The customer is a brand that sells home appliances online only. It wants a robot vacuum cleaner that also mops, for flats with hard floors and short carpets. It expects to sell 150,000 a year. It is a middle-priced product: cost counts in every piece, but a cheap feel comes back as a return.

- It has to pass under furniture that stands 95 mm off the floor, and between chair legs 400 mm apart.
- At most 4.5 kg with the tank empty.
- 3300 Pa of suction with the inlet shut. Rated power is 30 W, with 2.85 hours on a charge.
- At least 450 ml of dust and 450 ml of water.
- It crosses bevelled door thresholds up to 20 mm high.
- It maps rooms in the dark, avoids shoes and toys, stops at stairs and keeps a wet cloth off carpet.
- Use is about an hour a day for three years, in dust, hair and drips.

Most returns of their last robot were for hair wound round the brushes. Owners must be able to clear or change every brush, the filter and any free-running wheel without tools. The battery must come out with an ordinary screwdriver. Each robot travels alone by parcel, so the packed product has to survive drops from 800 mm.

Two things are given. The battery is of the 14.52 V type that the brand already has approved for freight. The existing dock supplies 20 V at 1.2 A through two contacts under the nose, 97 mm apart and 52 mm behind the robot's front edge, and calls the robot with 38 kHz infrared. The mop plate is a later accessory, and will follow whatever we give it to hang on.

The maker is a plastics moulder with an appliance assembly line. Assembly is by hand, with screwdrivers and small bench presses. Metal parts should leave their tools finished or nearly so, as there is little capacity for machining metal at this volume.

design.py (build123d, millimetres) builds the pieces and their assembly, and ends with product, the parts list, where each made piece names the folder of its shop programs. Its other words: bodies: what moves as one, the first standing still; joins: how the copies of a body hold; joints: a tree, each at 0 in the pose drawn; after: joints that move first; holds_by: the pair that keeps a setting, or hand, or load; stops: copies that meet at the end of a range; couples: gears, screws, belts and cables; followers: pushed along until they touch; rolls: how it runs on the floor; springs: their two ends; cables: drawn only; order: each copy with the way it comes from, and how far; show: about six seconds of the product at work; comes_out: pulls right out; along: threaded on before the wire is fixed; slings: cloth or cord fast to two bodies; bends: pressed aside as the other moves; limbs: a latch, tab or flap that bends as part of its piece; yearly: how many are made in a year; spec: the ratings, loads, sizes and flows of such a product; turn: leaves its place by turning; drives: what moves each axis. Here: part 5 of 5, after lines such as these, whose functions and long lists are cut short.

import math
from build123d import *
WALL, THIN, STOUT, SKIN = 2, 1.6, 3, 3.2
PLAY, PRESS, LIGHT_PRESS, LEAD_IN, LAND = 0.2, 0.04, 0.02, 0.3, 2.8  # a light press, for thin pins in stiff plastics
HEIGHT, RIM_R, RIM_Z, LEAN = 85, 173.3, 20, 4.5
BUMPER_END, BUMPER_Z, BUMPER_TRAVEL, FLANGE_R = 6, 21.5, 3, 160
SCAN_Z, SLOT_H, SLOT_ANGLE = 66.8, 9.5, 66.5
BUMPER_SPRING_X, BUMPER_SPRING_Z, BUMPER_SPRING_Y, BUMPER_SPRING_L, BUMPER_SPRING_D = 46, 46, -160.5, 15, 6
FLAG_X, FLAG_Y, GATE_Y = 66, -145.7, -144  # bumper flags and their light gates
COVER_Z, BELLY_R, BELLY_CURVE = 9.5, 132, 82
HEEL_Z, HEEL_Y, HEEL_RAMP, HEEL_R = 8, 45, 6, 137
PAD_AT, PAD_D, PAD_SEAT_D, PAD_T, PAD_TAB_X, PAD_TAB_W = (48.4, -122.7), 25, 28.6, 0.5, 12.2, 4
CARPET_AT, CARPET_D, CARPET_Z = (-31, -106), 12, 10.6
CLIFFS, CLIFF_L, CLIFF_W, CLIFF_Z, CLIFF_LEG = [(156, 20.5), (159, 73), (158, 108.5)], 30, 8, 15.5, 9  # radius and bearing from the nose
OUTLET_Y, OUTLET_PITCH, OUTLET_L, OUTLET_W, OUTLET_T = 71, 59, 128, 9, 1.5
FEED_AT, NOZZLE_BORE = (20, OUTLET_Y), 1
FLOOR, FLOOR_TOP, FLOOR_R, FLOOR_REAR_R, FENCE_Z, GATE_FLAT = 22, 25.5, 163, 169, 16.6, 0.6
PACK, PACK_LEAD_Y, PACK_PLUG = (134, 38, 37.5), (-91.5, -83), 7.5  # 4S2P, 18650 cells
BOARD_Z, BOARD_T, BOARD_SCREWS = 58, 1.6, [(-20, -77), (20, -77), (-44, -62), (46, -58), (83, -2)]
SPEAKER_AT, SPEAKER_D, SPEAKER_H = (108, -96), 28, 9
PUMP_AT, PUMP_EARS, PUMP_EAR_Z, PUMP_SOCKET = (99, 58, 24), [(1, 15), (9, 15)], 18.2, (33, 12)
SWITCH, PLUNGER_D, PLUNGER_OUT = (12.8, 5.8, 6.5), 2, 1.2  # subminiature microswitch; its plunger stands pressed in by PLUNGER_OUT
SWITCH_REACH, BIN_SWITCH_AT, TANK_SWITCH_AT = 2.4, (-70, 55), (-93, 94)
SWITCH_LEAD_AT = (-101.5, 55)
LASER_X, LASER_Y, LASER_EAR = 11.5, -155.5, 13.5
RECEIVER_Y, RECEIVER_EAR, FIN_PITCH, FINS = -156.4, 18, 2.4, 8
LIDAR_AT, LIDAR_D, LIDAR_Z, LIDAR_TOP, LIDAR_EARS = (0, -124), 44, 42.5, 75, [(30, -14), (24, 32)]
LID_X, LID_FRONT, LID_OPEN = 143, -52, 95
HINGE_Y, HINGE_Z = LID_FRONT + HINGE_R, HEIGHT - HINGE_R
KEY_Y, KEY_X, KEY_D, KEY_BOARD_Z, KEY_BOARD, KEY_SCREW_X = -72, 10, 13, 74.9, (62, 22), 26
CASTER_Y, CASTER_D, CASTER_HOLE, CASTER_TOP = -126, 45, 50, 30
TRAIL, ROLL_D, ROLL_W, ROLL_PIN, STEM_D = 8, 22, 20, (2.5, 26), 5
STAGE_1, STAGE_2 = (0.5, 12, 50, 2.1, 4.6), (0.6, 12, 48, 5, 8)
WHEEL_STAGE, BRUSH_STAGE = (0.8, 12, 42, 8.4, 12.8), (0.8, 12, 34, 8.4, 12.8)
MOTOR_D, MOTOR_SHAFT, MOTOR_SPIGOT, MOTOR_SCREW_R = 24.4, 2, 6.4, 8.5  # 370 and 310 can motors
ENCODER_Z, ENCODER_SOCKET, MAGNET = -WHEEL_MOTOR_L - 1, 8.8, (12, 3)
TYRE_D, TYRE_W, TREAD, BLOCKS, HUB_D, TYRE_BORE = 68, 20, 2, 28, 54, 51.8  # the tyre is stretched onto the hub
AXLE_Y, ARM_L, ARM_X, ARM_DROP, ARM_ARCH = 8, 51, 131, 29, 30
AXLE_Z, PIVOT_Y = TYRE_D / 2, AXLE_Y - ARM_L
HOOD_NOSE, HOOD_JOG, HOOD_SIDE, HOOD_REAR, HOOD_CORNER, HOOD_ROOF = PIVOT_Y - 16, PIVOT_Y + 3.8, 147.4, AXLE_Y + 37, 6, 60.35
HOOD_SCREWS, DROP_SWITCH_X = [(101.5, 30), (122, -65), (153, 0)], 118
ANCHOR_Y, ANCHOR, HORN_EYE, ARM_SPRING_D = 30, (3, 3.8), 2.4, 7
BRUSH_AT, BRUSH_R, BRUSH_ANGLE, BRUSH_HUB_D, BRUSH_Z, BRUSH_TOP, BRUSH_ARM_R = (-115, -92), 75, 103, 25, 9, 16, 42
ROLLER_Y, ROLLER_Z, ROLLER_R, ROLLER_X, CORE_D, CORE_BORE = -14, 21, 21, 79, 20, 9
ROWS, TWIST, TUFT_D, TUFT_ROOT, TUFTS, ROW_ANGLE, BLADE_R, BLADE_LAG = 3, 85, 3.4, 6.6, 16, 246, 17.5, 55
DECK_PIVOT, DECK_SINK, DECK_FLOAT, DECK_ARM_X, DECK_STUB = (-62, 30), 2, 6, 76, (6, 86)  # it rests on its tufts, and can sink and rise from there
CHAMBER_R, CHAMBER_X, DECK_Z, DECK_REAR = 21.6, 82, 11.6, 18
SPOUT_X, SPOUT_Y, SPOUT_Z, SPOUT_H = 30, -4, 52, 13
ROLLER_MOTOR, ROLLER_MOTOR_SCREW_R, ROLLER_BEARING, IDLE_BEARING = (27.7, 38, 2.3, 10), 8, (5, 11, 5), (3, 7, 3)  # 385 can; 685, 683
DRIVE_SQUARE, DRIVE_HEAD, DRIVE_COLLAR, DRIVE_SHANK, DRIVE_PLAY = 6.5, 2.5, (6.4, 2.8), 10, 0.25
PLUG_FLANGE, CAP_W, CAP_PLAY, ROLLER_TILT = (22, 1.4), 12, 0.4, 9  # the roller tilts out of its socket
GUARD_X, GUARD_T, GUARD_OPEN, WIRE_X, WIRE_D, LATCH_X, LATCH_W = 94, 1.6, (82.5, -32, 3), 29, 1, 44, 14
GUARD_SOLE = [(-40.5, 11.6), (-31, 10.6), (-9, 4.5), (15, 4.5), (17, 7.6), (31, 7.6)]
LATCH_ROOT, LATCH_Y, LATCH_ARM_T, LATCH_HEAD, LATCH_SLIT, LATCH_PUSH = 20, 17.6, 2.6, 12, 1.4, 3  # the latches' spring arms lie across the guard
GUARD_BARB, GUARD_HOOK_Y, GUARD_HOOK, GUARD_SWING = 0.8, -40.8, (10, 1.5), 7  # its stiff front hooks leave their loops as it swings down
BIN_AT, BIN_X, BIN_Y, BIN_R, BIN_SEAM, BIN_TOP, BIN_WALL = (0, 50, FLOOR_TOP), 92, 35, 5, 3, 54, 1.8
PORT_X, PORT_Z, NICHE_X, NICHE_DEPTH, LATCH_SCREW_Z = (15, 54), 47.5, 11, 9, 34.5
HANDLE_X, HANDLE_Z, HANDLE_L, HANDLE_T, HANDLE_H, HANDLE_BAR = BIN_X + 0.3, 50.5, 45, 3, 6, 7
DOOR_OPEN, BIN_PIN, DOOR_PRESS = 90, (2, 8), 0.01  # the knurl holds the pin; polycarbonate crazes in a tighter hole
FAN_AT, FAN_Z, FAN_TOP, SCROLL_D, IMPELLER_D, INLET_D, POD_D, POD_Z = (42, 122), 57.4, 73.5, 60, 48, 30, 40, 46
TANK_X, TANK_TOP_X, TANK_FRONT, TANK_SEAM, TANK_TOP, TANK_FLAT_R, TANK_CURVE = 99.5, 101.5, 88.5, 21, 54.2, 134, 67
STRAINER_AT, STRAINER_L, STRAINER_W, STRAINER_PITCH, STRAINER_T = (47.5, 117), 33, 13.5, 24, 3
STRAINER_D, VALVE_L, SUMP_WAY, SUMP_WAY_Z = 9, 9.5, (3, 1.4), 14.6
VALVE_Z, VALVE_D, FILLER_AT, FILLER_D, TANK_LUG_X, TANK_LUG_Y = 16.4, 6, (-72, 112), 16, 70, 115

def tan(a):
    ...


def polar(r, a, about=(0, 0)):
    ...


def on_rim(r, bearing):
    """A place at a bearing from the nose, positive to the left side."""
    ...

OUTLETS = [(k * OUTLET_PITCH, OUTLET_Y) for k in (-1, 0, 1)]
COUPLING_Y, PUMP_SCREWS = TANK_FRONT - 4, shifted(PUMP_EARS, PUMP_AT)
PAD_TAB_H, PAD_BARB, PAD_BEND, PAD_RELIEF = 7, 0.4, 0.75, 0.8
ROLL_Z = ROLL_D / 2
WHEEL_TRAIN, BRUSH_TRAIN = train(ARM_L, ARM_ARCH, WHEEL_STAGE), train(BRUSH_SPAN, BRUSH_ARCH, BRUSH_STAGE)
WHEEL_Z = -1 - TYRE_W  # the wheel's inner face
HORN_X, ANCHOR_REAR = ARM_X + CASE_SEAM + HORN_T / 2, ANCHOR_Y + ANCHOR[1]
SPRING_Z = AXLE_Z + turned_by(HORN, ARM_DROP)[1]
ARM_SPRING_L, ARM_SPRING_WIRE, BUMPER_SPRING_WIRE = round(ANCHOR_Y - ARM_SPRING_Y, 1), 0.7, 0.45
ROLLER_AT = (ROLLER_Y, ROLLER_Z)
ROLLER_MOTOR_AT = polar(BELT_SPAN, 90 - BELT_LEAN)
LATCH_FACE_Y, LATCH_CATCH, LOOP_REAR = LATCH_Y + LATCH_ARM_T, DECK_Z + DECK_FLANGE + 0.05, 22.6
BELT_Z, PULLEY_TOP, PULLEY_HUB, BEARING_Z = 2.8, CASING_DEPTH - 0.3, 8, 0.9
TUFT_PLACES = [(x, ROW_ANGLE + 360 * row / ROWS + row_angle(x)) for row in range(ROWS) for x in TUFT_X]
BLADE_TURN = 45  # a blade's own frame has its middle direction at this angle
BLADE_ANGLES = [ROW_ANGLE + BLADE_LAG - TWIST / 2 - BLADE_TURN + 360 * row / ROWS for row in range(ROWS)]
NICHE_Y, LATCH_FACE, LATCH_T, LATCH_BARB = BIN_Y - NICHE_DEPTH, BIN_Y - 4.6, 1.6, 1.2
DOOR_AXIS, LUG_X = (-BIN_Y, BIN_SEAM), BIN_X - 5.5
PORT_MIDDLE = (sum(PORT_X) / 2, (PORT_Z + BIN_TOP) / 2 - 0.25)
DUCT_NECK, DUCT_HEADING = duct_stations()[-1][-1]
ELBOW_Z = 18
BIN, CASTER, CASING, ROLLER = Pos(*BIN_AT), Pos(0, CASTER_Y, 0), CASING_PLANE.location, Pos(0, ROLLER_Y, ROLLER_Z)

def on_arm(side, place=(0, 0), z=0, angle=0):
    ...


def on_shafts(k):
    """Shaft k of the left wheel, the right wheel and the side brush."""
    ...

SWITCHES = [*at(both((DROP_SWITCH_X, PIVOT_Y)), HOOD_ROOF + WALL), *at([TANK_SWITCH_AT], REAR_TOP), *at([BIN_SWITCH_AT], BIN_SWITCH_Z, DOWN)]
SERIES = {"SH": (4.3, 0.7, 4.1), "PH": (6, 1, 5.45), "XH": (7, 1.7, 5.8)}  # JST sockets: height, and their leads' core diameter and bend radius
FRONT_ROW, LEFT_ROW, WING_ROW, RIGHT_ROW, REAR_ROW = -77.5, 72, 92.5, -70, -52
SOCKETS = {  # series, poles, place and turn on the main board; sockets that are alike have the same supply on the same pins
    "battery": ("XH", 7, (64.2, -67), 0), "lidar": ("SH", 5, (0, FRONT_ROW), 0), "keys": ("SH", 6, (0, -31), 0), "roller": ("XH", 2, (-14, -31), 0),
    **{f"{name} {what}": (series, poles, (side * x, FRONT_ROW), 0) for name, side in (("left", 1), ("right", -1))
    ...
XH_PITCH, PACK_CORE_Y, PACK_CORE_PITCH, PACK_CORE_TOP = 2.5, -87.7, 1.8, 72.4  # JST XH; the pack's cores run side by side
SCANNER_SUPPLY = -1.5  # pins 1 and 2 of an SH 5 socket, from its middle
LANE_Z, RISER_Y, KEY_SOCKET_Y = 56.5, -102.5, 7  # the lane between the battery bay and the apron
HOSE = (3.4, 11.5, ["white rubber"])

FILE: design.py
def cable(d, radius, finishes, corners, starts_on="frame", row=(1, 0)):
    """Cores that run side by side through rounded corners, and end in a row."""
    corners = [Vector(c) for c in corners]
    ways = [(b - a).normalized() for a, b in zip(corners, corners[1:])]
    stations = [(corners[0], ways[0])]
    for corner, come, go in zip(corners[1:], ways, ways[1:]):
        back = radius * tan(come.get_angle(go) / 2)
        stations += [(corner - come * back, come), (corner + go * back, go)]
    stations.append((corners[-1], ways[-1]))
    stations = [s for s, after in zip(stations, stations[1:]) if (after[0] - s[0]).length > 1] + stations[-1:]
    steps = [Vector(row) * d]
    for (_, come), (_, go) in zip(stations[-2::-1], stations[::-1]):
        bend = go.cross(come)
        steps.insert(0, steps[0].rotate(Axis((0, 0, 0), bend), go.get_angle(come)) if bend.length > 1e-6 else steps[0])
    through = lambda aside: [["frame" if k else starts_on, [round(v, 2) for v in place + step * aside], [round(v, 3) for v in way]] for k, ((place, way), step) in enumerate(zip(stations, steps))]
    return [{"d": d, "finish": finish, "through": through(k - (len(finishes) - 1) / 2)} for k, finish in enumerate(finishes)]


def lead(socket, colour, *corners, lift=0, aside=0, spread=1, starts_on="frame", back=("black",)):  # its live and return cores without the signal cores
    """From a device to its socket, into which it comes from above. Those of the front row climb over the battery bay first."""
    series, _, (x, y), turned = SOCKETS[socket]
    high, d, r = SERIES[series]
    plug = BOARD_Z + BOARD_T + high
    if y == FRONT_ROW:
        climb = [(x, RISER_Y, corners[-1][2]), (x, RISER_Y, LANE_Z)] if corners[-1][2] < LANE_Z - 2 * r else []
        corners = [*corners, *climb, (x, y - 2 * r, LANE_Z), (x, y - 2 * r, plug + r)]
    return cable(d, r, [f"{c} plastic" for c in (colour, *back)], [*corners, (x + aside, y, plug + r + lift), (x + aside, y, plug)], starts_on, polar(spread, turned))


def pack_pole(colour, middle, low, far, high, riser):
    """A core to each of a pole's three pins, the middle one so many pins from the socket's middle. They run out low, come back high, and rise to the board."""
    cores = []
    for k in (-1, 0, 1):
        x, y = riser + k * PACK_CORE_PITCH, PACK_CORE_Y + k * PACK_CORE_PITCH
        cores += lead("battery", colour, (PACK[0] / 2, y, low), (far, y, low), (far, y, high), (x, y, high), (x, y, PACK_CORE_TOP), aside=(middle + k) * XH_PITCH, back=())
    return cores


def rising(place, z0, z1):
    return [(*place, z0), (*place, z1)]


def cliff_at(k, side):
    return on_rim(CLIFFS[k][0], side * CLIFFS[k][1])


def encoder_socket(side):
    return tuple((on_arm(side, z=ENCODER_Z - 5, angle=0) * Rot(0, 0, side * (ARM_ARCH + 90)) * Pos(ENCODER_SOCKET, 0, 0)).position)


def harness():
    switch_top, tab_x = HOOD_ROOF + WALL + SWITCH[2] + 2.2, PAD_AT[0] - PAD_TAB_X + 0.5
    out = [
        # The pack's leads lie in a loop, so that it can be drawn out and unplugged from below.
        pack_pole("red", -2, low=42, far=100, high=54, riser=70),
        pack_pole("black", 2, low=39.5, far=104, high=56.2, riser=77.5),
        lead("lidar", "grey", (0, LIDAR_AT[1] + LIDAR_D / 2, LANE_Z), aside=SCANNER_SUPPLY),
        # The keys' lead is 190 long, so that it is plugged in with the top shell held clear.
        lead("keys", "white", (0, KEY_Y + KEY_SOCKET_Y + 3, 73.5), (0, -59, 73.5), (0, -53, 71), (0, -37, 71), (62, -37, 71), (62, -14, 73), (0, -14, 73), lift=5),
        lead("roller", "red", (-41.4, -31.3, 68.8), (-35, -31.3, 68.8), (-26, -29, 75.2), lift=2.8, starts_on="deck"),
        lead("receiver", "violet", (8, RECEIVER_Y + 3, 37), (8, -146, 37), (28.5, -118, 37)),
        lead("carpet", "blue", *rising(CARPET_AT, FLOOR - 1, 30), (-28.5, -113, 38), (-28.5, -113, 47)),
        lead("speaker", "white", (SPEAKER_AT[0] - 8, SPEAKER_AT[1], 32.5), (88, -96, 32.5), (76, -106, 32.5), spread=2),  # to the outer pins
        lead("brush", "red", (-60.2, -116, 60.2), (-61, -105.5, 60.2), (-62.5, -99, LANE_Z)),
        lead("left drop", "yellow", (DROP_SWITCH_X - 5.5, PIVOT_Y, switch_top), (102, PIVOT_Y, switch_top), (90, -40.5, 68)),
        lead("right drop", "yellow", (-DROP_SWITCH_X, PIVOT_Y, switch_top), (-DROP_SWITCH_X, -58, switch_top), (-98, -67, 68)),
        lead("left side cliff", "orange", *rising(cliff_at(1, 1), FLOOR, 63.7), (146, -27.5, 63.7), (110, -27.5, 63.7), (102, -35, 63.7), (88, -35, 68)),
        lead("right side cliff", "orange", *rising(cliff_at(1, -1), FLOOR, 63.7), (-146, -27.5, 63.7), (-103, -27.5, 63.7), (-98, -70, 63.7), (-86, -72, 65), (-79, -74, 68)),
        lead("left rear cliff", "orange", *rising(cliff_at(2, 1), FLOOR, 44), (103, 50, 44), (103, -29, 44), (103, -29, 68)),
        lead("right rear cliff", "orange", *rising(cliff_at(2, -1), FLOOR, 68), (-103, 50, 68), (-101.5, REAR_ROW, 68)),
        # The pump and its hoses come away with the bottom cover; its lead lies in a loop of 100, and is unplugged at the pump.
        lead("pump", "blue", *rising((PUMP_AT[0] + PUMP_SOCKET[0], PUMP_AT[1]), PUMP_AT[2] + PUMP_SOCKET[1], 48), (108, 57, 48), (108, 68, 48), (142, 68, 48), (142, 68, 59),
             (102.5, 68, 59), (102.5, -22.5, 59), (102.5, -22.5, 71.1)),
        lead("fan", "red", (73.9, 122, 63), (81, 120, 63), (88, 103, 63), (100, 90, 63), (100.5, 30, 71.1), (100.5, -12, 71.1)),
        lead("bin", "green", (BIN_SWITCH_AT[0] - 5.5, BIN_SWITCH_AT[1], 14.5), *rising(SWITCH_LEAD_AT, 14.5, 70), (-101.5, REAR_ROW, 70), lift=2),
        lead("tank", "green", (TANK_SWITCH_AT[0] - 5.5, TANK_SWITCH_AT[1], 65.3), (-104, TANK_SWITCH_AT[1], 65.3), (-101.5, 66, 72), (-101.5, REAR_ROW, 72), lift=4),
        cable(*HOSE, [(STRAINER_AT[0], COUPLING_Y - 7, VALVE_Z), (STRAINER_AT[0], 62.5, 17.5), (PUMP_AT[0] - 6, 62.5, 17.5)]),  # water: tank to pump
        cable(*HOSE, [(PUMP_AT[0] - 6, 53.5, 17.5), (84, 53.5, 17.5), (60, 47, ELBOW_Z), (FEED_AT[0], 47, ELBOW_Z), (FEED_AT[0], OUTLET_Y - 8, ELBOW_Z)])]  # pump to outlets
    for name, side in (("left", 1), ("right", -1)):
        x, y, z = encoder_socket(side)
        out += [
            lead(f"{name} wheel", "red", (x, y, z), (side * 87, y, z), (side * 85, SOCKETS[f"{name} wheel"][2][1], 71.1), starts_on=f"{name} arm"),
            lead(f"{name} pad", "red" if side > 0 else "black", *rising((side * tab_x, PAD_AT[1]), COVER_Z + PAD_TAB_H, 42), aside=-2 * side, back=()),
            lead(f"{name} laser", "grey", (side * 16, LASER_Y + 5, 46), (side * 16, -142, 46), (side * 37, -121, 46), aside=SCANNER_SUPPLY),
            lead(f"{name} nose cliff", "orange", *rising(cliff_at(0, side), FLOOR, 31)),
            lead(f"{name} gate", "brown", (side * 61.5, GATE_Y + 3, 45), (side * 61.5, -135, 45), (side * 54, -126, 45))]
    return [core for cores in out for core in cores]


# ---------------------------------------------------------------- The product

X, Y, Z = [1, 0, 0], [0, 1, 0], [0, 0, 1]
UP, BELOW, AHEAD, BEHIND, LEFT, RIGHT = Z, [0, 0, -1], [0, -1, 0], Y, X, [-1, 0, 0]
BLACK, SATIN, GREY, WHITE = "#0e0e10 plastic", "#1f1f22 plastic", "#4b4b4d plastic", "#ecebe4 plastic"


def made(material, finish, *names, **more):
    return {name: {"folder": name.lower().replace(" ", "_"), "material": material, "finish": finish, **more} for name in names}


def bought(what, *names, **more):
    return {name: {"bought": what, **more} for name in names}


def unit(what, name, material, finish, grams, **more):
    return bought(what, name, material=material, finish=finish, grams=grams, **more)


def motor_threads(r, d, pitch):
    return [{"male": False, "d": d, "pitch": pitch, "from": [x, 0, 0], "to": [x, 0, -3.4]} for x in (r, -r)]


def copies(name, first, last=None):
    """copies("Pin", 3) gives Pin-1 to Pin-3, copies("Pin", 3, 4) Pin-3 and Pin-4."""
    return [f"{name}-{k}" for k in (range(first, last + 1) if last else range(1, first + 1))]


def point(place):
    return [round(v, 3) for v in place.position]


def put(names, way, travel, **more):
    return {"put": [names] if isinstance(names, str) else names, "from": list(way), "travel": travel, **more}


def hinge(name, on, moves, place, axis, **more):
    return {"name": name, "type": "hinge", "on": on, "moves": moves, "at": list(place), "axis": axis, **more}


WHEEL_MOTOR = "brushed DC motor RK-370 with knurled shaft, 12 V, 5000 rpm at 4 mN m, stall 26 mN m at 1.4 A"
BRUSH_MOTOR = "brushed DC motor RF-310 with knurled shaft and PTC cut-out, 12 V, 8500 rpm at 1 mN m, stall 4 mN m at 0.4 A"
ROLLER_DRIVE = "brushed DC motor RS-385 with knurled shaft and PTC cut-out, 12 V, 4100 rpm at 18 mN m, stall 60 mN m at 2.6 A"
BLOWER = "blower with brushless motor, 14.4 V 22 W, 19,000 rpm in free air, 3700 Pa at 30,000 rpm sealed, with power-limiting driver and tachometer"
LIDAR = "time-of-flight lidar 5 V 1.5 W, 2080 samples a second, with coaxial motor"
LASER = "obstacle laser module 5 V 0.3 W, line laser and camera"
SWITCH_TYPE = "microswitch 12.8 x 5.8 with long plunger, 30 V 0.1 A, trips at 0.6 of 1.9 travel"
PRESSED_BY = {"left drop": "Left arm-1", "right drop": "Right arm-1", "tank": "Tank top-1", "bin": "Bin door-1"}
ARMS = [(1, 1, "Left", "left"), (2, -1, "Right", "right")]  # copy, side, and their names in pieces and in joints


def gear_bodies(k, name, rotor_copies):
    return {f"{name} second gear": [f"Second gear-{k}"], f"{name} first gear": [f"First gear-{k}"], f"{name} rotor": [f"Motor pinion-{k}", *rotor_copies]}


def gear_joints(k, name, on, axis):
    return [hinge(f"{name} {shaft}", on, f"{name} {shaft}", point(on_shafts(n)[k - 1]), axis) for n, shaft in enumerate(("rotor", "first gear", "second gear"))]


def gear_couples(k, name, output, output_gear, last):
    shafts = [(output, output_gear), *((f"{name} {shaft}", f"{piece}-{k}") for shaft, piece in (("second gear", "Second gear"), ("first gear", "First gear"), ("rotor", "Motor pinion")))]
    return [{"follows": b[0], "drive": a[0], "ratio": -stage[2] / stage[1], "between": [b[1], a[1]]} for a, b, stage in zip(shafts, shafts[1:], (last, STAGE_2, STAGE_1))]


def wheel_module_steps(k, side, piece, name):
    out, inward, two = [side, 0, 0], [-side, 0, 0], (2 * k - 1, 2 * k)
    return [
        {"group": f"{name} motor", "steps": [
            {"put": [f"Wheel motor-{k}", f"Wheel rotor-{k}"]}, put(f"Encoder-{k}", inward, 12), put(f"Encoder magnet-{k}", inward, 10)]},
        {"group": f"{name} wheel", "steps": [{"put": [f"Wheel hub-{k}"]}, put(f"Tyre-{k}", out, 25)]},
        {"group": f"{name} arm", "steps": [
            {"put": [f"{piece} arm-1"]},
            put([f"Inner ring-{two[1]}", f"Outer ring-{two[1]}"], out, 15),
            put(copies("Gear pin", *two), out, 20), put(f"@{name} motor", inward, 40), put(copies("Motor screw", *two), out, 15), put(f"Motor pinion-{k}", out, 12),
            put(f"First gear-{k}", out, 16), put(f"Second gear-{k}", out, 16), put(f"Axle gear-{k}", out, 16),
            # A tube backs the first bearing's inner ring through the empty seat of the second; that one is then pressed on by both rings, with the axle's head on the anvil.
            put(f"Axle-{k}", out, 40), put([f"Inner ring-{two[0]}", f"Outer ring-{two[0]}"], inward, 18), put(f"@{name} wheel", inward, 25),
            put(f"{piece} arm cover-1", out, 15), put(f"Pivot pin-{k}", out, 12), put(copies("Arm screw", 3 * k - 2, 3 * k), out, 15)]},
        put(f"@{name} arm", UP, 90), put(f"{piece} hood-1", UP, 60), put(copies("Hood screw", 6)[k - 1::2], UP, 60),
        put([f"Switch-{k}", f"Plunger-{k}"], UP, 20), put(f"Arm spring-{k}", UP, 20)]

def tuft_steps():
    ways = {}
    for k, (_, a) in enumerate(TUFT_PLACES, 1):
        ways.setdefault(round(a, 2), []).append(f"Tuft-{k}")
    return [put(names, (0, *polar(1, a)), 16) for a, names in ways.items()]


product = {
    "name": "Robot vacuum and mop",
    "yearly": 150000,
    "pieces": {
        **made("PC-ABS", BLACK, "Chassis", "Bottom cover", "Lidar apron"),
        **made("ABS", BLACK, "Left cheek", "Right cheek", "Bumper strip", "Outlet strip", "Tank base", "Strainer cap", "Sensor bracket",
               "Wheel hub", "Roller core", "Drive plug", "Idle plug", "Duct base", "Duct top"),
        **made("PA6-GF30", BLACK, "Left hood", "Right hood", "Left arm", "Right arm", "Left arm cover", "Right arm cover",
               "Brush case", "Brush case cover", "Brush deck", "Belt casing", "Belt cover"),
        **made("PC-ABS", SATIN, "Bumper", "Top shell"),
        **made("PC", SATIN, "Lid", "Front plate"),
        **made("ABS", SATIN, "Tank top"),
        **made("ABS", GREY, "Brush guard"),
        **made("ABS", WHITE, "Bin handle"),
        **made("PC", "clear", "Bin", "Bin door", "Filter lid", "Lidar shield"),
        **made("PC", "#08080a plastic", "Nose window"),
        **made("acetal (POM)", BLACK, "Caster fork", "Hinge block", "Idle cap", "Brush gear"),
        **made("acetal (POM)", WHITE, "Motor pinion", "Second gear", "Roller pulley", "Motor pulley"),
        **made("acetal (POM)", "#5fae4a plastic", "Bin latch"),
        **made("PA6", WHITE, "First gear", "Axle gear"),
        **made("PA6", BLACK, "Caster roller"),
        **made("TPU", "black rubber", "Side brush", "Roller blade"),
        **made("rubber NR", "black rubber", "Tyre", "Fan mount", "Sensor sleeve"),
        **made("rubber EPDM", "black rubber", "Guard lip"), **made("silicone", "black rubber", "Throat"),
        **made("silicone", "clear", "Keypad"),
        **made("silicone", "#2a2a2d rubber", "Filler plug", "Strainer gasket"),
        **made("silicone", "#1f6f66 rubber", "Nozzle"),
        **made("foam", "dark grey foam", "Battery pad", "Door gasket", "Tray gasket", "Port gasket", "Intake gasket", "Fan gasket", "Outlet pad"),
        **made("felt", "grey felt", "Duct lining"),
        **made("fabric", "white fabric", "Mesh"),
        **made("brass C260", "nickel", "Charging pad"),
        **made("stainless spring steel 301", "stainless steel", "Tank catch", flexible=True),
        **made("stainless steel 304", "stainless steel", "Guard wire", set=True),
        **made("spring steel", "zinc steel", "Arm spring", "Bumper spring"),
        **made("cold-heading steel C10C", "nickel", "Axle", "Roller shaft", "Caster stem", "Caster pin", "Pivot pin", "Hinge pin", "Bin pin"),
        **made("FR4", "green", "Main board", "Key board"),
        **unit(WHEEL_MOTOR, "Wheel motor", "steel", "zinc steel", 36, threads=motor_threads(MOTOR_SCREW_R, 2, 0.4)), **unit(WHEEL_MOTOR, "Wheel rotor", "steel", "steel", 16),
        **unit(BRUSH_MOTOR, "Brush motor", "steel", "zinc steel", 20, threads=motor_threads(MOTOR_SCREW_R, 2, 0.4)), **unit(BRUSH_MOTOR, "Brush rotor", "steel", "steel", 8),
        **unit(ROLLER_DRIVE, "Roller motor", "steel", "zinc steel", 55, threads=motor_threads(ROLLER_MOTOR_SCREW_R, 2.5, 0.45)), **unit(ROLLER_DRIVE, "Roller rotor", "steel", "steel", 25),
        **unit(BLOWER, "Fan", "PBT-GF30", BLACK, 150), **unit(BLOWER, "Impeller", "PBT-GF30", GREY, 30),
        **unit(LIDAR, "Lidar", "PC", BLACK, 60), **unit(LIDAR, "Lidar head", "PC", BLACK, 40),
        **unit(LASER + ", left", "Left laser", "PC", BLACK, 8), **unit(LASER + ", right", "Right laser", "PC", BLACK, 8),
        **unit("Hall encoder board for a 370 motor, 3.3 V, two channels", "Encoder", "FR4", "green plastic", 2),
        **unit("plastic-bonded ferrite ring magnet 12 x 2 x 3, 8 poles", "Encoder magnet", "ferrite", "dark grey plastic", 2),
        **unit("lithium-ion pack 14.52 V 6800 mAh, 4S2P 18650, with protection board, thermistor and seven-pin socket", "Battery", "PVC", "#1f4fb0 plastic", 430),
        **unit("infrared cliff sensor 3.3 V, clip-in", "Cliff sensor", "PC", "#050506 plastic", 3),
        **unit("ultrasonic carpet sensor 300 kHz, 3.3 V", "Carpet sensor", "aluminium", "#050506 plastic", 3),
        **unit("infrared dock receiver 38 kHz, 3.3 V, two eyes", "Dock receiver", "PC", "#2a0a10 plastic", 3),
        **unit("slotted photo-interrupter 3.3 V", "Light gate", "PC", BLACK, 1),
        **unit(SWITCH_TYPE, "Switch", "PBT-GF30", BLACK, 1), **unit(SWITCH_TYPE, "Plunger", "acetal (POM)", WHITE, 0.05),
        **unit("speaker 28 mm, 8 ohm 1 W", "Speaker", "steel", "zinc steel", 12),
        **unit("diaphragm water pump 12 V 1.2 W, 100 ml a minute", "Pump", "PP", BLACK, 35),
        **unit("self-closing silicone valve 6 mm", "Tank valve", "silicone", "white rubber", 0.2),
        **unit("barbed tube coupling 2 mm with flange", "Coupling", "acetal (POM)", WHITE, 0.3),
        **unit("barbed tube elbow 2 mm", "Elbow", "ABS", WHITE, 0.2),
        **unit("mesh strainer cup 9 mm", "Strainer", "PA6", WHITE, 0.2),
        **unit("washable pleated filter E11, 111 x 44 x 8, with foam seal", "Filter", "PP", WHITE, 14),
        **unit("timing belt 2GT-128, 4 wide", "Belt", "rubber", "black rubber", 1),
        **unit("PA6 bristle tuft, 0.15 filament", "Tuft", "PA6", "#1b1b1d plastic", 0.08),
        **unit("PA6 bristle bundle, 0.2 filament", "Bristles", "PA6", "#1b1b1d plastic", 0.3, flexible=True),
        **bought("BEARING 685", "Inner ring", "Outer ring"), **bought("BEARING 683", "Idle inner ring", "Idle outer ring"),
        **bought("ISO2338 2x16", "Gear pin"), **bought("ISO2338 2x28", "Post"),
        **bought("ISO2338 3x14", "Idle pin"), **bought("MAGNET 8x1.5", "Magnet"),
        **bought("DIN6799 4", "Stem clip"), **bought("ISO7089 M2.5", "Fan washer"), **bought("ISO7089 M4", "Striker"),
        **bought("TAPPING 2.9x9.5", "Cover screw", "Cheek screw", "Shell screw", "Hood screw"),
        **bought("TAPPING 2.2x6.5", "Strip screw", "Hinge screw", "Key screw", "Board screw", "Bracket screw", "Sensor screw", "Arm screw", "Casing screw",
                 "Fan screw", "Duct screw", "Pump screw", "Latch screw", "Catch screw"),
        **bought("TAPPING 2.2x6.5", "Strainer screw", material="stainless steel 304", finish="stainless steel"),
        **bought("TAPPING 2.2x8", "Lidar screw", "Apron screw", "Brush case screw"), **bought("TAPPING 2.2x16", "Through screw"),
        **bought("ISO7045 M2x4", "Motor screw"), **bought("ISO7045 M2.5x4", "Roller motor screw"),  # both with a locking patch
    },
    "bodies": {
        "frame": ["Chassis-1"],
        **{body: parts for k, side, piece, name in ARMS for body, parts in {
            f"{name} arm": [f"{piece} arm-1", f"{piece} arm cover-1", f"Pivot pin-{k}", f"Wheel motor-{k}", f"Encoder-{k}", *copies("Arm screw", 3 * k - 2, 3 * k),
                            *(copy for part in ("Gear pin", "Outer ring", "Motor screw") for copy in copies(part, 2 * k - 1, 2 * k))],
            f"{name} wheel": [f"Wheel hub-{k}", f"Tyre-{k}", f"Axle-{k}", f"Axle gear-{k}", *copies("Inner ring", 2 * k - 1, 2 * k)],
            **gear_bodies(k, name, [f"Wheel rotor-{k}", f"Encoder magnet-{k}"])}.items()},
        "caster": ["Caster fork-1", "Caster pin-1", "Caster stem-1", "Stem clip-1"],
        "caster roller": ["Caster roller-1"],
        "side brush": ["Brush gear-1", "Side brush-1", *copies("Bristles", 3)],
        **gear_bodies(3, "brush", ["Brush rotor-1"]),
        "deck": ["Brush deck-1", "Belt casing-1", "Belt cover-1", "Roller motor-1", "Belt-1", "Outer ring-5", "Idle outer ring-1", "Idle cap-1", "Brush guard-1", "Guard lip-1",
                 "Through screw-1", *copies("Guard wire", 2), *copies("Casing screw", 3), *copies("Roller motor screw", 2)],
        "roller": ["Roller core-1", "Drive plug-1", "Idle plug-1", "Idle pin-1", "Idle inner ring-1", "Roller shaft-1", "Roller pulley-1", "Inner ring-5",
                   *copies("Roller blade", ROWS), *copies("Tuft", len(TUFT_PLACES))],
        "roller rotor": ["Roller rotor-1", "Motor pulley-1"],
        "lidar": ["Lidar head-1"],
        "impeller": ["Impeller-1"],
        "bumper": ["Bumper-1", "Bumper strip-1", "Nose window-1", *copies("Strip screw", 8)],
        "lid": ["Lid-1", *copies("Striker", 2)],
        "bin": ["Bin-1", "Bin latch-1", "Latch screw-1", "Mesh-1", "Filter-1", "Filter lid-1", "Tray gasket-1", "Port gasket-1", "Bin pin-1", "Bin pin-3"],
        "bin door": ["Bin door-1", "Door gasket-1"],
        "bin handle": ["Bin handle-1", "Bin pin-2", "Bin pin-4"],
        "tank": ["Tank base-1", "Tank top-1", "Filler plug-1", "Strainer-1", "Strainer gasket-1", "Strainer cap-1", "Tank valve-1", *copies("Strainer screw", 2)],
        **{f"{name} plunger": [f"Plunger-{k}"] for k, name in enumerate(PRESSED_BY, 1)},
    },
    "joins": [
        *(join for k, side, piece, name in ARMS for join in [
            *([copy, f"{piece} arm-1", "press"] for part in ("Gear pin", "Outer ring") for copy in copies(part, 2 * k - 1, 2 * k)),
            *([copy, f"Axle-{k}", "press"] for copy in copies("Inner ring", 2 * k - 1, 2 * k)),
            [f"Pivot pin-{k}", f"{piece} arm cover-1", "press"], [f"Motor pinion-{k}", f"Wheel rotor-{k}", "press"], [f"Encoder magnet-{k}", f"Wheel rotor-{k}", "press"],
            [f"Encoder-{k}", f"Wheel motor-{k}", "solder"], [f"Wheel hub-{k}", f"Axle-{k}", "press"], [f"Axle gear-{k}", f"Axle-{k}", "press"],
            [f"Tyre-{k}", f"Wheel hub-{k}", "press"], [f"Switch-{k}", f"{piece} hood-1", "snap"],
            [f"Hinge pin-{k}", f"Hinge block-{k}", "press"], [f"Post-{k}", "Sensor bracket-1", "press"], [f"Charging pad-{k}", "Chassis-1", "snap"],
            [f"Bin pin-{2 * k - 1}", "Bin-1", "press"], [f"Bin pin-{2 * k}", "Bin handle-1", "press"], [f"Guard wire-{k}", "Brush guard-1", "stake"],
            [f"Striker-{k}", "Lid-1", "glue"], [f"Magnet-{k}", "Top shell-1", "glue"]]),
        *([copy, "Brush case-1", "press"] for copy in copies("Gear pin", 5, 6)), ["Motor pinion-3", "Brush rotor-1", "press"], ["Side brush-1", "Brush gear-1", "snap"],
        *([copy, "Side brush-1", "overmould"] for copy in copies("Bristles", 3)),
        *([copy, "Chassis-1", "snap"] for copy in [*copies("Cliff sensor", 6), *copies("Switch", 3, 4)]),
        ["Sensor sleeve-1", "Chassis-1", "press"], ["Intake gasket-1", "Chassis-1", "glue"], ["Speaker-1", "Chassis-1", "glue"], ["Carpet sensor-1", "Sensor sleeve-1", "press"],
        ["Battery pad-1", "Chassis-1", "glue"], ["Port gasket-1", "Bin-1", "glue"], ["Front plate-1", "Top shell-1", "glue"], ["Fan gasket-1", "Fan-1", "glue"], ["Nose window-1", "Bumper-1", "glue"],
        ["Caster pin-1", "Caster fork-1", "snap"], ["Caster stem-1", "Caster fork-1", "press"], ["Stem clip-1", "Caster stem-1", "snap"],
        ["Outer ring-5", "Belt casing-1", "press"], ["Inner ring-5", "Roller shaft-1", "press"], ["Roller pulley-1", "Roller shaft-1", "press"], ["Motor pulley-1", "Roller rotor-1", "press"],
        ["Drive plug-1", "Roller core-1", "weld"], ["Idle plug-1", "Roller core-1", "weld"], ["Idle pin-1", "Idle plug-1", "press"],
        ["Idle inner ring-1", "Idle pin-1", "press"], ["Idle outer ring-1", "Idle cap-1", "press"],
        *([copy, "Roller core-1", "press"] for copy in copies("Tuft", len(TUFT_PLACES))),  # each is also anchored by a wire staple
        *([copy, "Roller core-1", "overmould"] for copy in copies("Roller blade", ROWS)),
        ["Brush guard-1", "Brush deck-1", "snap"], ["Guard lip-1", "Brush guard-1", "glue"],
        ["Tray gasket-1", "Filter lid-1", "glue"], ["Tray gasket-1", "Bin-1", "press"], ["Mesh-1", "Bin-1", "glue"], ["Door gasket-1", "Bin door-1", "glue"],
        ["Duct top-1", "Duct base-1", "weld"], ["Duct lining-1", "Duct top-1", "glue"], ["Outlet pad-1", "Duct top-1", "glue"],
        ["Tank top-1", "Tank base-1", "weld"], ["Filler plug-1", "Tank top-1", "press"], ["Tank valve-1", "Tank base-1", "press"],
        ["Outlet strip-1", "Bottom cover-1", "weld"], ["Elbow-1", "Bottom cover-1", "glue"], *([copy, "Outlet strip-1", "press"] for copy in copies("Nozzle", 3)),
    ],
    "joints": [
        *(joint for k, side, piece, name in ARMS for joint in [
            hinge(f"{name} arm", "frame", f"{name} arm", point(on_arm(side)), RIGHT, range=[0, ARM_DROP], lifted=True),
            hinge(f"{name} wheel", f"{name} arm", f"{name} wheel", point(on_arm(side, WHEEL_TRAIN[3], WHEEL_Z + TYRE_W / 2)), X),
            *gear_joints(k, name, f"{name} arm", X)]),
        hinge("caster", "frame", "caster", (0, CASTER_Y, CASTER_TOP), Z),
        hinge("caster roller", "caster", "caster roller", (0, CASTER_Y + TRAIL, ROLL_Z), X),
        hinge("side brush", "frame", "side brush", (*BRUSH_AT, FLOOR), Z),
        *gear_joints(3, "brush", "frame", Z),
        hinge("deck", "frame", "deck", (0, *DECK_PIVOT), X, range=[-DECK_SINK, DECK_FLOAT], holds_by="load", lifted=True),
        hinge("roller", "deck", "roller", (0, *ROLLER_AT), LEFT),  # it turns as the wheels do, and sweeps back onto the guard's lip
        hinge("roller rotor", "deck", "roller rotor", point(CASING * Pos(*ROLLER_MOTOR_AT)), LEFT),
        hinge("lidar", "frame", "lidar", (*LIDAR_AT, SCAN_Z), Z),
        hinge("fan", "frame", "impeller", (*FAN_AT, FAN_Z), Z),
        {"name": "bumper", "type": "slide", "on": "frame", "moves": "bumper", "at": [0, -RIM_R, FLOOR], "axis": Y, "range": [0, BUMPER_TRAVEL]},  # it also yaws half a degree
        hinge("lid", "frame", "lid", (0, HINGE_Y, HINGE_Z), X, range=[0, LID_OPEN], holds_by=["Striker-1", "Magnet-1"]),
        {"name": "bin", "type": "slide", "on": "frame", "moves": "bin", "at": list(BIN_AT), "axis": Z, "range": [0, 130], "comes_out": True, "holds_by": "hand", "after": {"lid": LID_OPEN}},
        hinge("bin handle", "bin", "bin handle", point(BIN * Pos(0, 0, HANDLE_Z)), RIGHT, range=[0, 90], holds_by="hand", after={"lid": LID_OPEN}),
        hinge("bin door", "bin", "bin door", point(BIN * Pos(0, *DOOR_AXIS)), RIGHT, range=[0, DOOR_OPEN], holds_by=["Bin latch-1", "Bin door-1"], after={"lid": LID_OPEN, "bin": 130, "bin latch": 4}),
        {"name": "tank", "type": "slide", "on": "frame", "moves": "tank", "at": [0, TANK_FRONT, TANK_SEAM], "axis": Y, "range": [0, 90], "comes_out": True, "holds_by": ["Tank catch-1", "Tank top-1"]},
        *({"name": f"{name} plunger", "type": "slide", "on": "frame", "moves": f"{name} plunger", "at": point(place), "axis": UP if name == "bin" else BELOW, "range": [0, PLUNGER_OUT]}
          for name, place in zip(PRESSED_BY, SWITCHES)),
    ],
    "followers": [{"joint": f"{name} plunger", "between": [f"Plunger-{k}", cam], "toward": 1} for k, (name, cam) in enumerate(PRESSED_BY.items(), 1)],
    "limbs": [{"name": "bin latch", "of": "Bin latch-1", "box": [[-12, LATCH_FACE - 1, 0], [12, BIN_Y + 1, LATCH_SCREW_Z - 4]], "at": point(BIN * Pos(0, LATCH_FACE + LATCH_T / 2, LATCH_SCREW_Z - 4)), "axis": RIGHT, "range": [0, 4]},
              *({"name": f"{name} guard latch", "of": "Brush guard-1", "box": [[x0, LATCH_Y - PLAY, 4], [x1, LATCH_FACE_Y + GUARD_BARB + PLAY, LATCH_CATCH + 2]],
                 "at": [side * LATCH_ROOT, LATCH_Y + LATCH_ARM_T / 2, DECK_Z - 2], "axis": [0, 0, -side], "range": [0, LATCH_PUSH]}
                for k, side, piece, name in ARMS for x0, x1 in [sorted((side * (LATCH_ROOT + PLAY), side * (LATCH_X + LATCH_HEAD / 2 + PLAY)))])],
    "stops": [
        *({"joint": f"{name} arm", "at": angle, "between": [f"{piece} {part}-1", f"{piece} hood-1"]} for k, side, piece, name in ARMS for angle, part in ((0, "arm"), (ARM_DROP, "arm cover"))),
        {"joint": "deck", "at": -DECK_SINK, "between": ["Brush deck-1", "Bottom cover-1"]}, {"joint": "deck", "at": DECK_FLOAT, "between": ["Brush deck-1", "Chassis-1"]},
        *({"joint": "bumper", "at": end, "between": ["Bumper strip-1", "Chassis-1"]} for end in (0, BUMPER_TRAVEL)),
        *({"joint": "lid", "at": end, "between": ["Lid-1", "Top shell-1"]} for end in (0, LID_OPEN)),
        {"joint": "lid", "at": LID_OPEN, "between": ["Lid-1", "Front plate-1"]},  # the plate's edge is the fulcrum for the fins, and spares the hinges
        *({"joint": "bin handle", "at": end, "between": ["Bin handle-1", "Bin-1"]} for end in (0, 90)),
        {"joint": "bin door", "at": 0, "between": ["Door gasket-1", "Bin-1"]}, {"joint": "bin door", "at": DOOR_OPEN, "between": ["Bin door-1", "Bin-1"]},
        {"joint": "bin", "at": 0, "between": ["Bin door-1", "Chassis-1"]}, {"joint": "tank", "at": 0, "between": ["Tank top-1", "Chassis-1"]},
    ],
    "couples": [
        *(couple for k, side, piece, name in ARMS for couple in gear_couples(k, name, f"{name} wheel", f"Axle gear-{k}", WHEEL_STAGE)),
        *gear_couples(3, "brush", "side brush", "Brush gear-1", BRUSH_STAGE),
        {"follows": "roller rotor", "drive": "roller", "between": ["Motor pulley-1", "Roller pulley-1"], "belt": "Belt-1"},
    ],
    "drives": [
        *({"joint": f"{name} wheel", "by": [f"Wheel motor-{k}", f"Wheel rotor-{k}"], "rated": 0.18, "peak": 0.6, "speed": 510, "brake": False} for k, side, piece, name in ARMS),
        {"joint": "side brush", "by": ["Brush motor-1", "Brush rotor-1"], "rated": 0.035, "peak": 0.12, "speed": 1080},
        {"joint": "roller", "by": ["Roller motor-1", "Roller rotor-1"], "rated": 0.04, "peak": 0.15, "speed": 8400},
        {"joint": "lidar", "by": ["Lidar-1", "Lidar head-1"], "rated": 0.003, "peak": 0.006, "speed": 1800},
        {"joint": "fan", "by": ["Fan-1", "Impeller-1"], "rated": 0.009, "peak": 0.015, "speed": 180000},
    ],
    "rolls": {"along": AHEAD, "wheels": [["left wheel", "Tyre-1"], ["right wheel", "Tyre-2"], ["caster roller", "Caster roller-1"]]},
    "springs": [
        *({"copy": f"Arm spring-{k}", "from": ["frame", [side * HORN_X, ANCHOR_Y, SPRING_Z]], "to": [f"{name} arm", [side * HORN_X, ANCHOR_Y - ARM_SPRING_L, SPRING_Z]]} for k, side, piece, name in ARMS),
        *({"copy": f"Bumper spring-{k}", "from": ["bumper", [side * BUMPER_SPRING_X, BUMPER_SPRING_Y, BUMPER_SPRING_Z]],
           "to": ["frame", [side * BUMPER_SPRING_X, BUMPER_SPRING_Y + BUMPER_SPRING_L, BUMPER_SPRING_Z]]} for k, side, piece, name in ARMS),
    ],
    "slings": [["Throat-1", "deck", "frame"]],  # the bellows between the deck and the bin's well
    "bends": [["Tank catch-1", "Tank top-1"], ["Throat-1", "Bin-1"], *([bristles, "Tyre-2"] for bristles in copies("Bristles", 3))],
    # Supply: the pack gives 12 to 16.8 V at 7.5 A, on three pins a pole and through an 8 A fuse ("battery"). A MOSFET switches it to VBAT: the power key or the dock turns it on,
    # and the microcontroller holds it on, and lets go at a long press or a low pack. The dock gives 20 V at 1.2 A to the charger ("left pad", "right pad"), which lies on the
    # pack's side of that switch and starts by itself, so it wakes a flat pack; the microcontroller stops it when the thermistor says so.
    # A step-down converter makes 5 V at 2 A from VBAT, and a regulator 3.3 V at 0.8 A from that.
    # On VBAT, 7.3 A with all at their peaks: two DRV8871 bridges, limited to 0.8 A each, which is 0.6 N m at the wheel ("left wheel", "right wheel", with the encoders' four wires);
    # a DRV8870 for the roller, limited to 2.75 A, which is 0.15 N m ("roller"); low-side MOSFETs for the side brush, 0.55 A ("brush"), and the pump, 0.15 A ("pump");
    # the blower, 1.6 A, with its own driver, PWM input and tachometer ("fan"). The microcontroller reads the shunts of roller and side brush, and stops them at a jam.
    # On 5 V: the Linux module that maps and plans, the speaker's amplifier ("speaker"), and behind a load switch the lidar and obstacle lasers, each on a serial port of the module ("lidar", "laser").
    # On 3.3 V, to the microcontroller's inputs: six cliff sensors, carpet sensor, dock receiver, bumper gates, wheel-drop, bin and tank switches, and keys.
    # There is no stop button: a key, a dropped wheel, a cliff, a jam or the watchdog shuts all drivers off.
    "cables": harness(),
    "order": [
        {"put": ["Chassis-1"]},
        put(copies("Charging pad", 2), BELOW, 15), put(copies("Cliff sensor", 6), BELOW, 20), put("Sensor sleeve-1", BELOW, 15), put("Carpet sensor-1", BELOW, 15),
        put(["Switch-4", "Plunger-4"], BELOW, 15), put(["Switch-3", "Plunger-3"], UP, 30), put("Speaker-1", UP, 30),
        {"group": "caster roller", "steps": [{"put": ["Caster roller-1"]}, put("Caster pin-1", LEFT, 30)]},
        {"group": "caster", "steps": [{"put": ["Caster fork-1"]}, put("Caster stem-1", UP, 12), put("@caster roller", BELOW, 25)]},
        put("@caster", BELOW, 40), put("Stem clip-1", RIGHT, 12),
        *(step for arm in ARMS for step in wheel_module_steps(*arm)),
        {"group": "brush drive", "steps": [
            {"put": ["Brush case-1"]}, put(["Brush motor-1", "Brush rotor-1"], UP, 12), put(copies("Motor screw", 5, 6), BELOW, 15), put("Motor pinion-3", BELOW, 12),
            put(copies("Gear pin", 5, 6), BELOW, 20), put("First gear-3", BELOW, 16), put("Second gear-3", BELOW, 16), put("Brush gear-1", BELOW, 16), put("Brush case cover-1", BELOW, 28)]},
        put("@brush drive", UP, 60), put(copies("Brush case screw", 3), UP, 40),
        put("Tank catch-1", UP, 20), put("Catch screw-1", UP, 20), put("Intake gasket-1", BEHIND, 6),
        {"group": "fan", "steps": [{"put": ["Fan-1", "Impeller-1"]}, *(put(copy, UP, 12) for copy in copies("Fan mount", 3)), put("Fan gasket-1", UP, 10)]},
        put("@fan", UP, 40), put(copies("Fan washer", 3), UP, 20), put(copies("Fan screw", 3), UP, 25),
        {"group": "duct", "steps": [{"put": ["Duct base-1"]}, put("Duct top-1", UP, 10), put("Duct lining-1", UP, 10), put("Outlet pad-1", (*polar(1, DUCT_HEADING), 0), 10)]},
        put("@duct", UP, 30), put(copies("Duct screw", 2), UP, 25),
        {"group": "nose", "steps": [
            {"put": ["Sensor bracket-1"]}, put("Dock receiver-1", BELOW, 15), put(copies("Sensor screw", 5, 6), BELOW, 15), put(copies("Post", 2), UP, 12),
            put(["Left laser-1", "Right laser-1", *copies("Light gate", 2)], UP, 20), put(copies("Sensor screw", 4), UP, 20)]},
        put("@nose", UP, 50), put(copies("Bracket screw", 4), UP, 40),
        put("Main board-1", UP, 25), put(copies("Board screw", 5), UP, 25),
        put(["Lidar-1", "Lidar head-1"], UP, 40), put("Lidar shield-1", UP, 25), put(copies("Lidar screw", 4), UP, 30),
        put("Lidar apron-1", UP, 30), put(copies("Apron screw", 4), UP, 30),
        {"group": "lid", "steps": [{"put": ["Lid-1"]}, put(copies("Striker", 2), BELOW, 6), put(copies("Hinge block", 2), AHEAD, 15), put("Hinge pin-1", LEFT, 70), put("Hinge pin-2", RIGHT, 70)]},
        {"group": "top", "steps": [
            {"put": ["Top shell-1"]}, put(copies("Magnet", 2), BELOW, 8), put("Keypad-1", BELOW, 15), put("Key board-1", BELOW, 15), put(copies("Key screw", 2), BELOW, 15)]},
        {"group": "door", "steps": [{"put": ["Bin door-1"]}, put("Door gasket-1", UP, 6), {"put": ["Bin latch-1"], "path": [[0, -1.4, 0], [0, 0, 10]]}]},
        {"group": "filter lid", "steps": [{"put": ["Filter lid-1"]}, put("Tray gasket-1", BELOW, 6)]},
        {"group": "bin", "steps": [
            {"put": ["Bin-1"]}, put("@door", BELOW, 45), put("Latch screw-1", BEHIND, 12),
            put("Bin pin-1", LEFT, 12), put("Bin pin-3", RIGHT, 12),
            put("Bin handle-1", UP, 12), put("Bin pin-2", LEFT, 12), put("Bin pin-4", RIGHT, 12), put("Mesh-1", UP, 20), put("Filter-1", UP, 20), put("@filter lid", UP, 12), put("Port gasket-1", BEHIND, 8)]},
        {"group": "roller", "steps": [
            {"put": ["Roller core-1"]}, *(put(f"Roller blade-{k}", (0, *polar(1, a + BLADE_TURN)), 25) for k, a in enumerate(BLADE_ANGLES, 1)), *tuft_steps(),
            put("Drive plug-1", RIGHT, 12), put("Idle plug-1", LEFT, 12), put("Idle pin-1", LEFT, 12), put(["Idle inner ring-1", "Idle outer ring-1"], LEFT, 8), put("Idle cap-1", LEFT, 8)]},
        {"group": "belt drive", "steps": [
            {"put": ["Belt casing-1"]}, put(["Inner ring-5", "Outer ring-5"], RIGHT, 12), put(["Roller motor-1", "Roller rotor-1"], LEFT, 12), put(copies("Roller motor screw", 2), RIGHT, 15),
            put("Roller shaft-1", LEFT, 15), put("Motor pulley-1", RIGHT, 12), put("Belt-1", RIGHT, 10), put("Roller pulley-1", RIGHT, 20), put("Belt cover-1", RIGHT, 8), put(copies("Casing screw", 2), RIGHT, 12)]},
        {"group": "deck", "steps": [
            {"put": ["Brush deck-1"]}, put("@belt drive", RIGHT, 50), put(["Casing screw-3", "Through screw-1"], RIGHT, 20)]},
        put("@deck", BELOW, 80), {"put": ["Throat-1"], "path": [[0, 25, 0], [0, 0, 50]]},
        put("@top", UP, 70), put(copies("Shell screw", 6), BELOW, 60),
        put("@bin", UP, 70), put("@lid", UP, 15), put(copies("Hinge screw", 4), UP, 15), put("Front plate-1", UP, 10),
        put(copies("Bumper spring", 2), AHEAD, 25),
        {"group": "bumper", "steps": [{"put": ["Bumper-1"]}, put("Nose window-1", BEHIND, 10)]},
        put("@bumper", AHEAD, 180), put("Bumper strip-1", BELOW, 20), put(copies("Strip screw", 8), BELOW, 20),
        put("Battery pad-1", BELOW, 45), put("Battery-1", BELOW, 45),
        put(["Left cheek-1", "Right cheek-1"], BELOW, 20), put(copies("Cheek screw", 2), BELOW, 25),
        {"group": "bottom", "steps": [
            {"put": ["Outlet strip-1"]}, put(copies("Nozzle", 3), BELOW, 6), put("Bottom cover-1", UP, 10), put(["Elbow-1", "Coupling-1", "Pump-1"], UP, 15), put(copies("Pump screw", 2), UP, 15)]},
        put("@bottom", BELOW, 40), put(copies("Cover screw", 6), BELOW, 20),
        {"put": ["@roller"], "turn": {"at": point(CASING * Pos(0, 0, BEARING_Z - DRIVE_COLLAR[1] - DRIVE_HEAD / 2)), "axis": Y, "angle": ROLLER_TILT},
         "path": [[3.3, 0, round(-3.3 * tan(ROLLER_TILT), 2)], [0, 0, -50]]},
        {"group": "guard", "steps": [{"put": ["Brush guard-1"]}, put([*copies("Guard wire", 2), "Guard lip-1"], BELOW, 15)]},
        {"put": ["@guard"], "turn": {"at": [0, *GUARD_SOLE[0]], "axis": RIGHT, "angle": GUARD_SWING}, "path": [[0, 0, -25]]},
        {"group": "side brush", "steps": [{"put": ["Side brush-1"]}, *(put(f"Bristles-{k + 1}", (*polar(1, BRUSH_ANGLE + 120 * k), 0), 10) for k in range(3))]},
        put("@side brush", BELOW, 20),
        {"group": "tank", "steps": [
            {"put": ["Tank base-1"]}, put("Tank valve-1", AHEAD, 12), put("Tank top-1", UP, 10), put("Filler plug-1", UP, 10), put("Strainer-1", BELOW, 14),
            put("Strainer gasket-1", BELOW, 8), put("Strainer cap-1", BELOW, 8), put(copies("Strainer screw", 2), BELOW, 12)]},
        put("@tank", BEHIND, 90),
    ],
    "show": [
        {"move": {"roll": 300, "side brush": 1080, "roller": 1800, "lidar": 1080, "fan": 3600}, "seconds": 3, "steady": True},
        {"move": {"bumper": BUMPER_TRAVEL, "deck": DECK_FLOAT}, "seconds": 0.3},
        {"move": {"bumper": 0, "deck": 0, "roll": 150, "caster": 180, "side brush": 1800, "roller": 2880, "lidar": 1800}, "seconds": 1.2},
        {"move": {"lid": LID_OPEN, "tank": 70}, "seconds": 0.8},
        {"move": {"bin handle": 90}, "seconds": 0.3},
        {"move": {"bin": 100}, "seconds": 0.8},
    ],
    "spec": {"grams": 3870, "size": [350, 350, 85], "volts": 14.52, "watts": 30, "run_hours": 2.85, "flows": [
        {"of": "air", "bar": 0.037, "in": [0, ROLLER_Y + 2, ROLLER_Z + CHAMBER_R + 4], "out": [0, BIN_AT[1], SPOUT_Z], "bore": 11},
        {"of": "air", "bar": 0.037, "in": [PORT_MIDDLE[0], BIN_AT[1] + BIN_Y - 7, BIN_AT[2] + PORT_MIDDLE[1]], "out": [FAN_AT[0], FAN_AT[1] - 6, FAN_TOP + 2], "bore": 5},
        # The water drips onto the mop, whose holder slides into the cheeks' channels; holder and dock are accessories and left off
        {"of": "water", "bar": 0.2, "in": [STRAINER_AT[0], TANK_FRONT + 15, SUMP_WAY_Z], "out": [*OUTLETS[1], HEEL_Z + 0.5], "bore": 1}]},
}
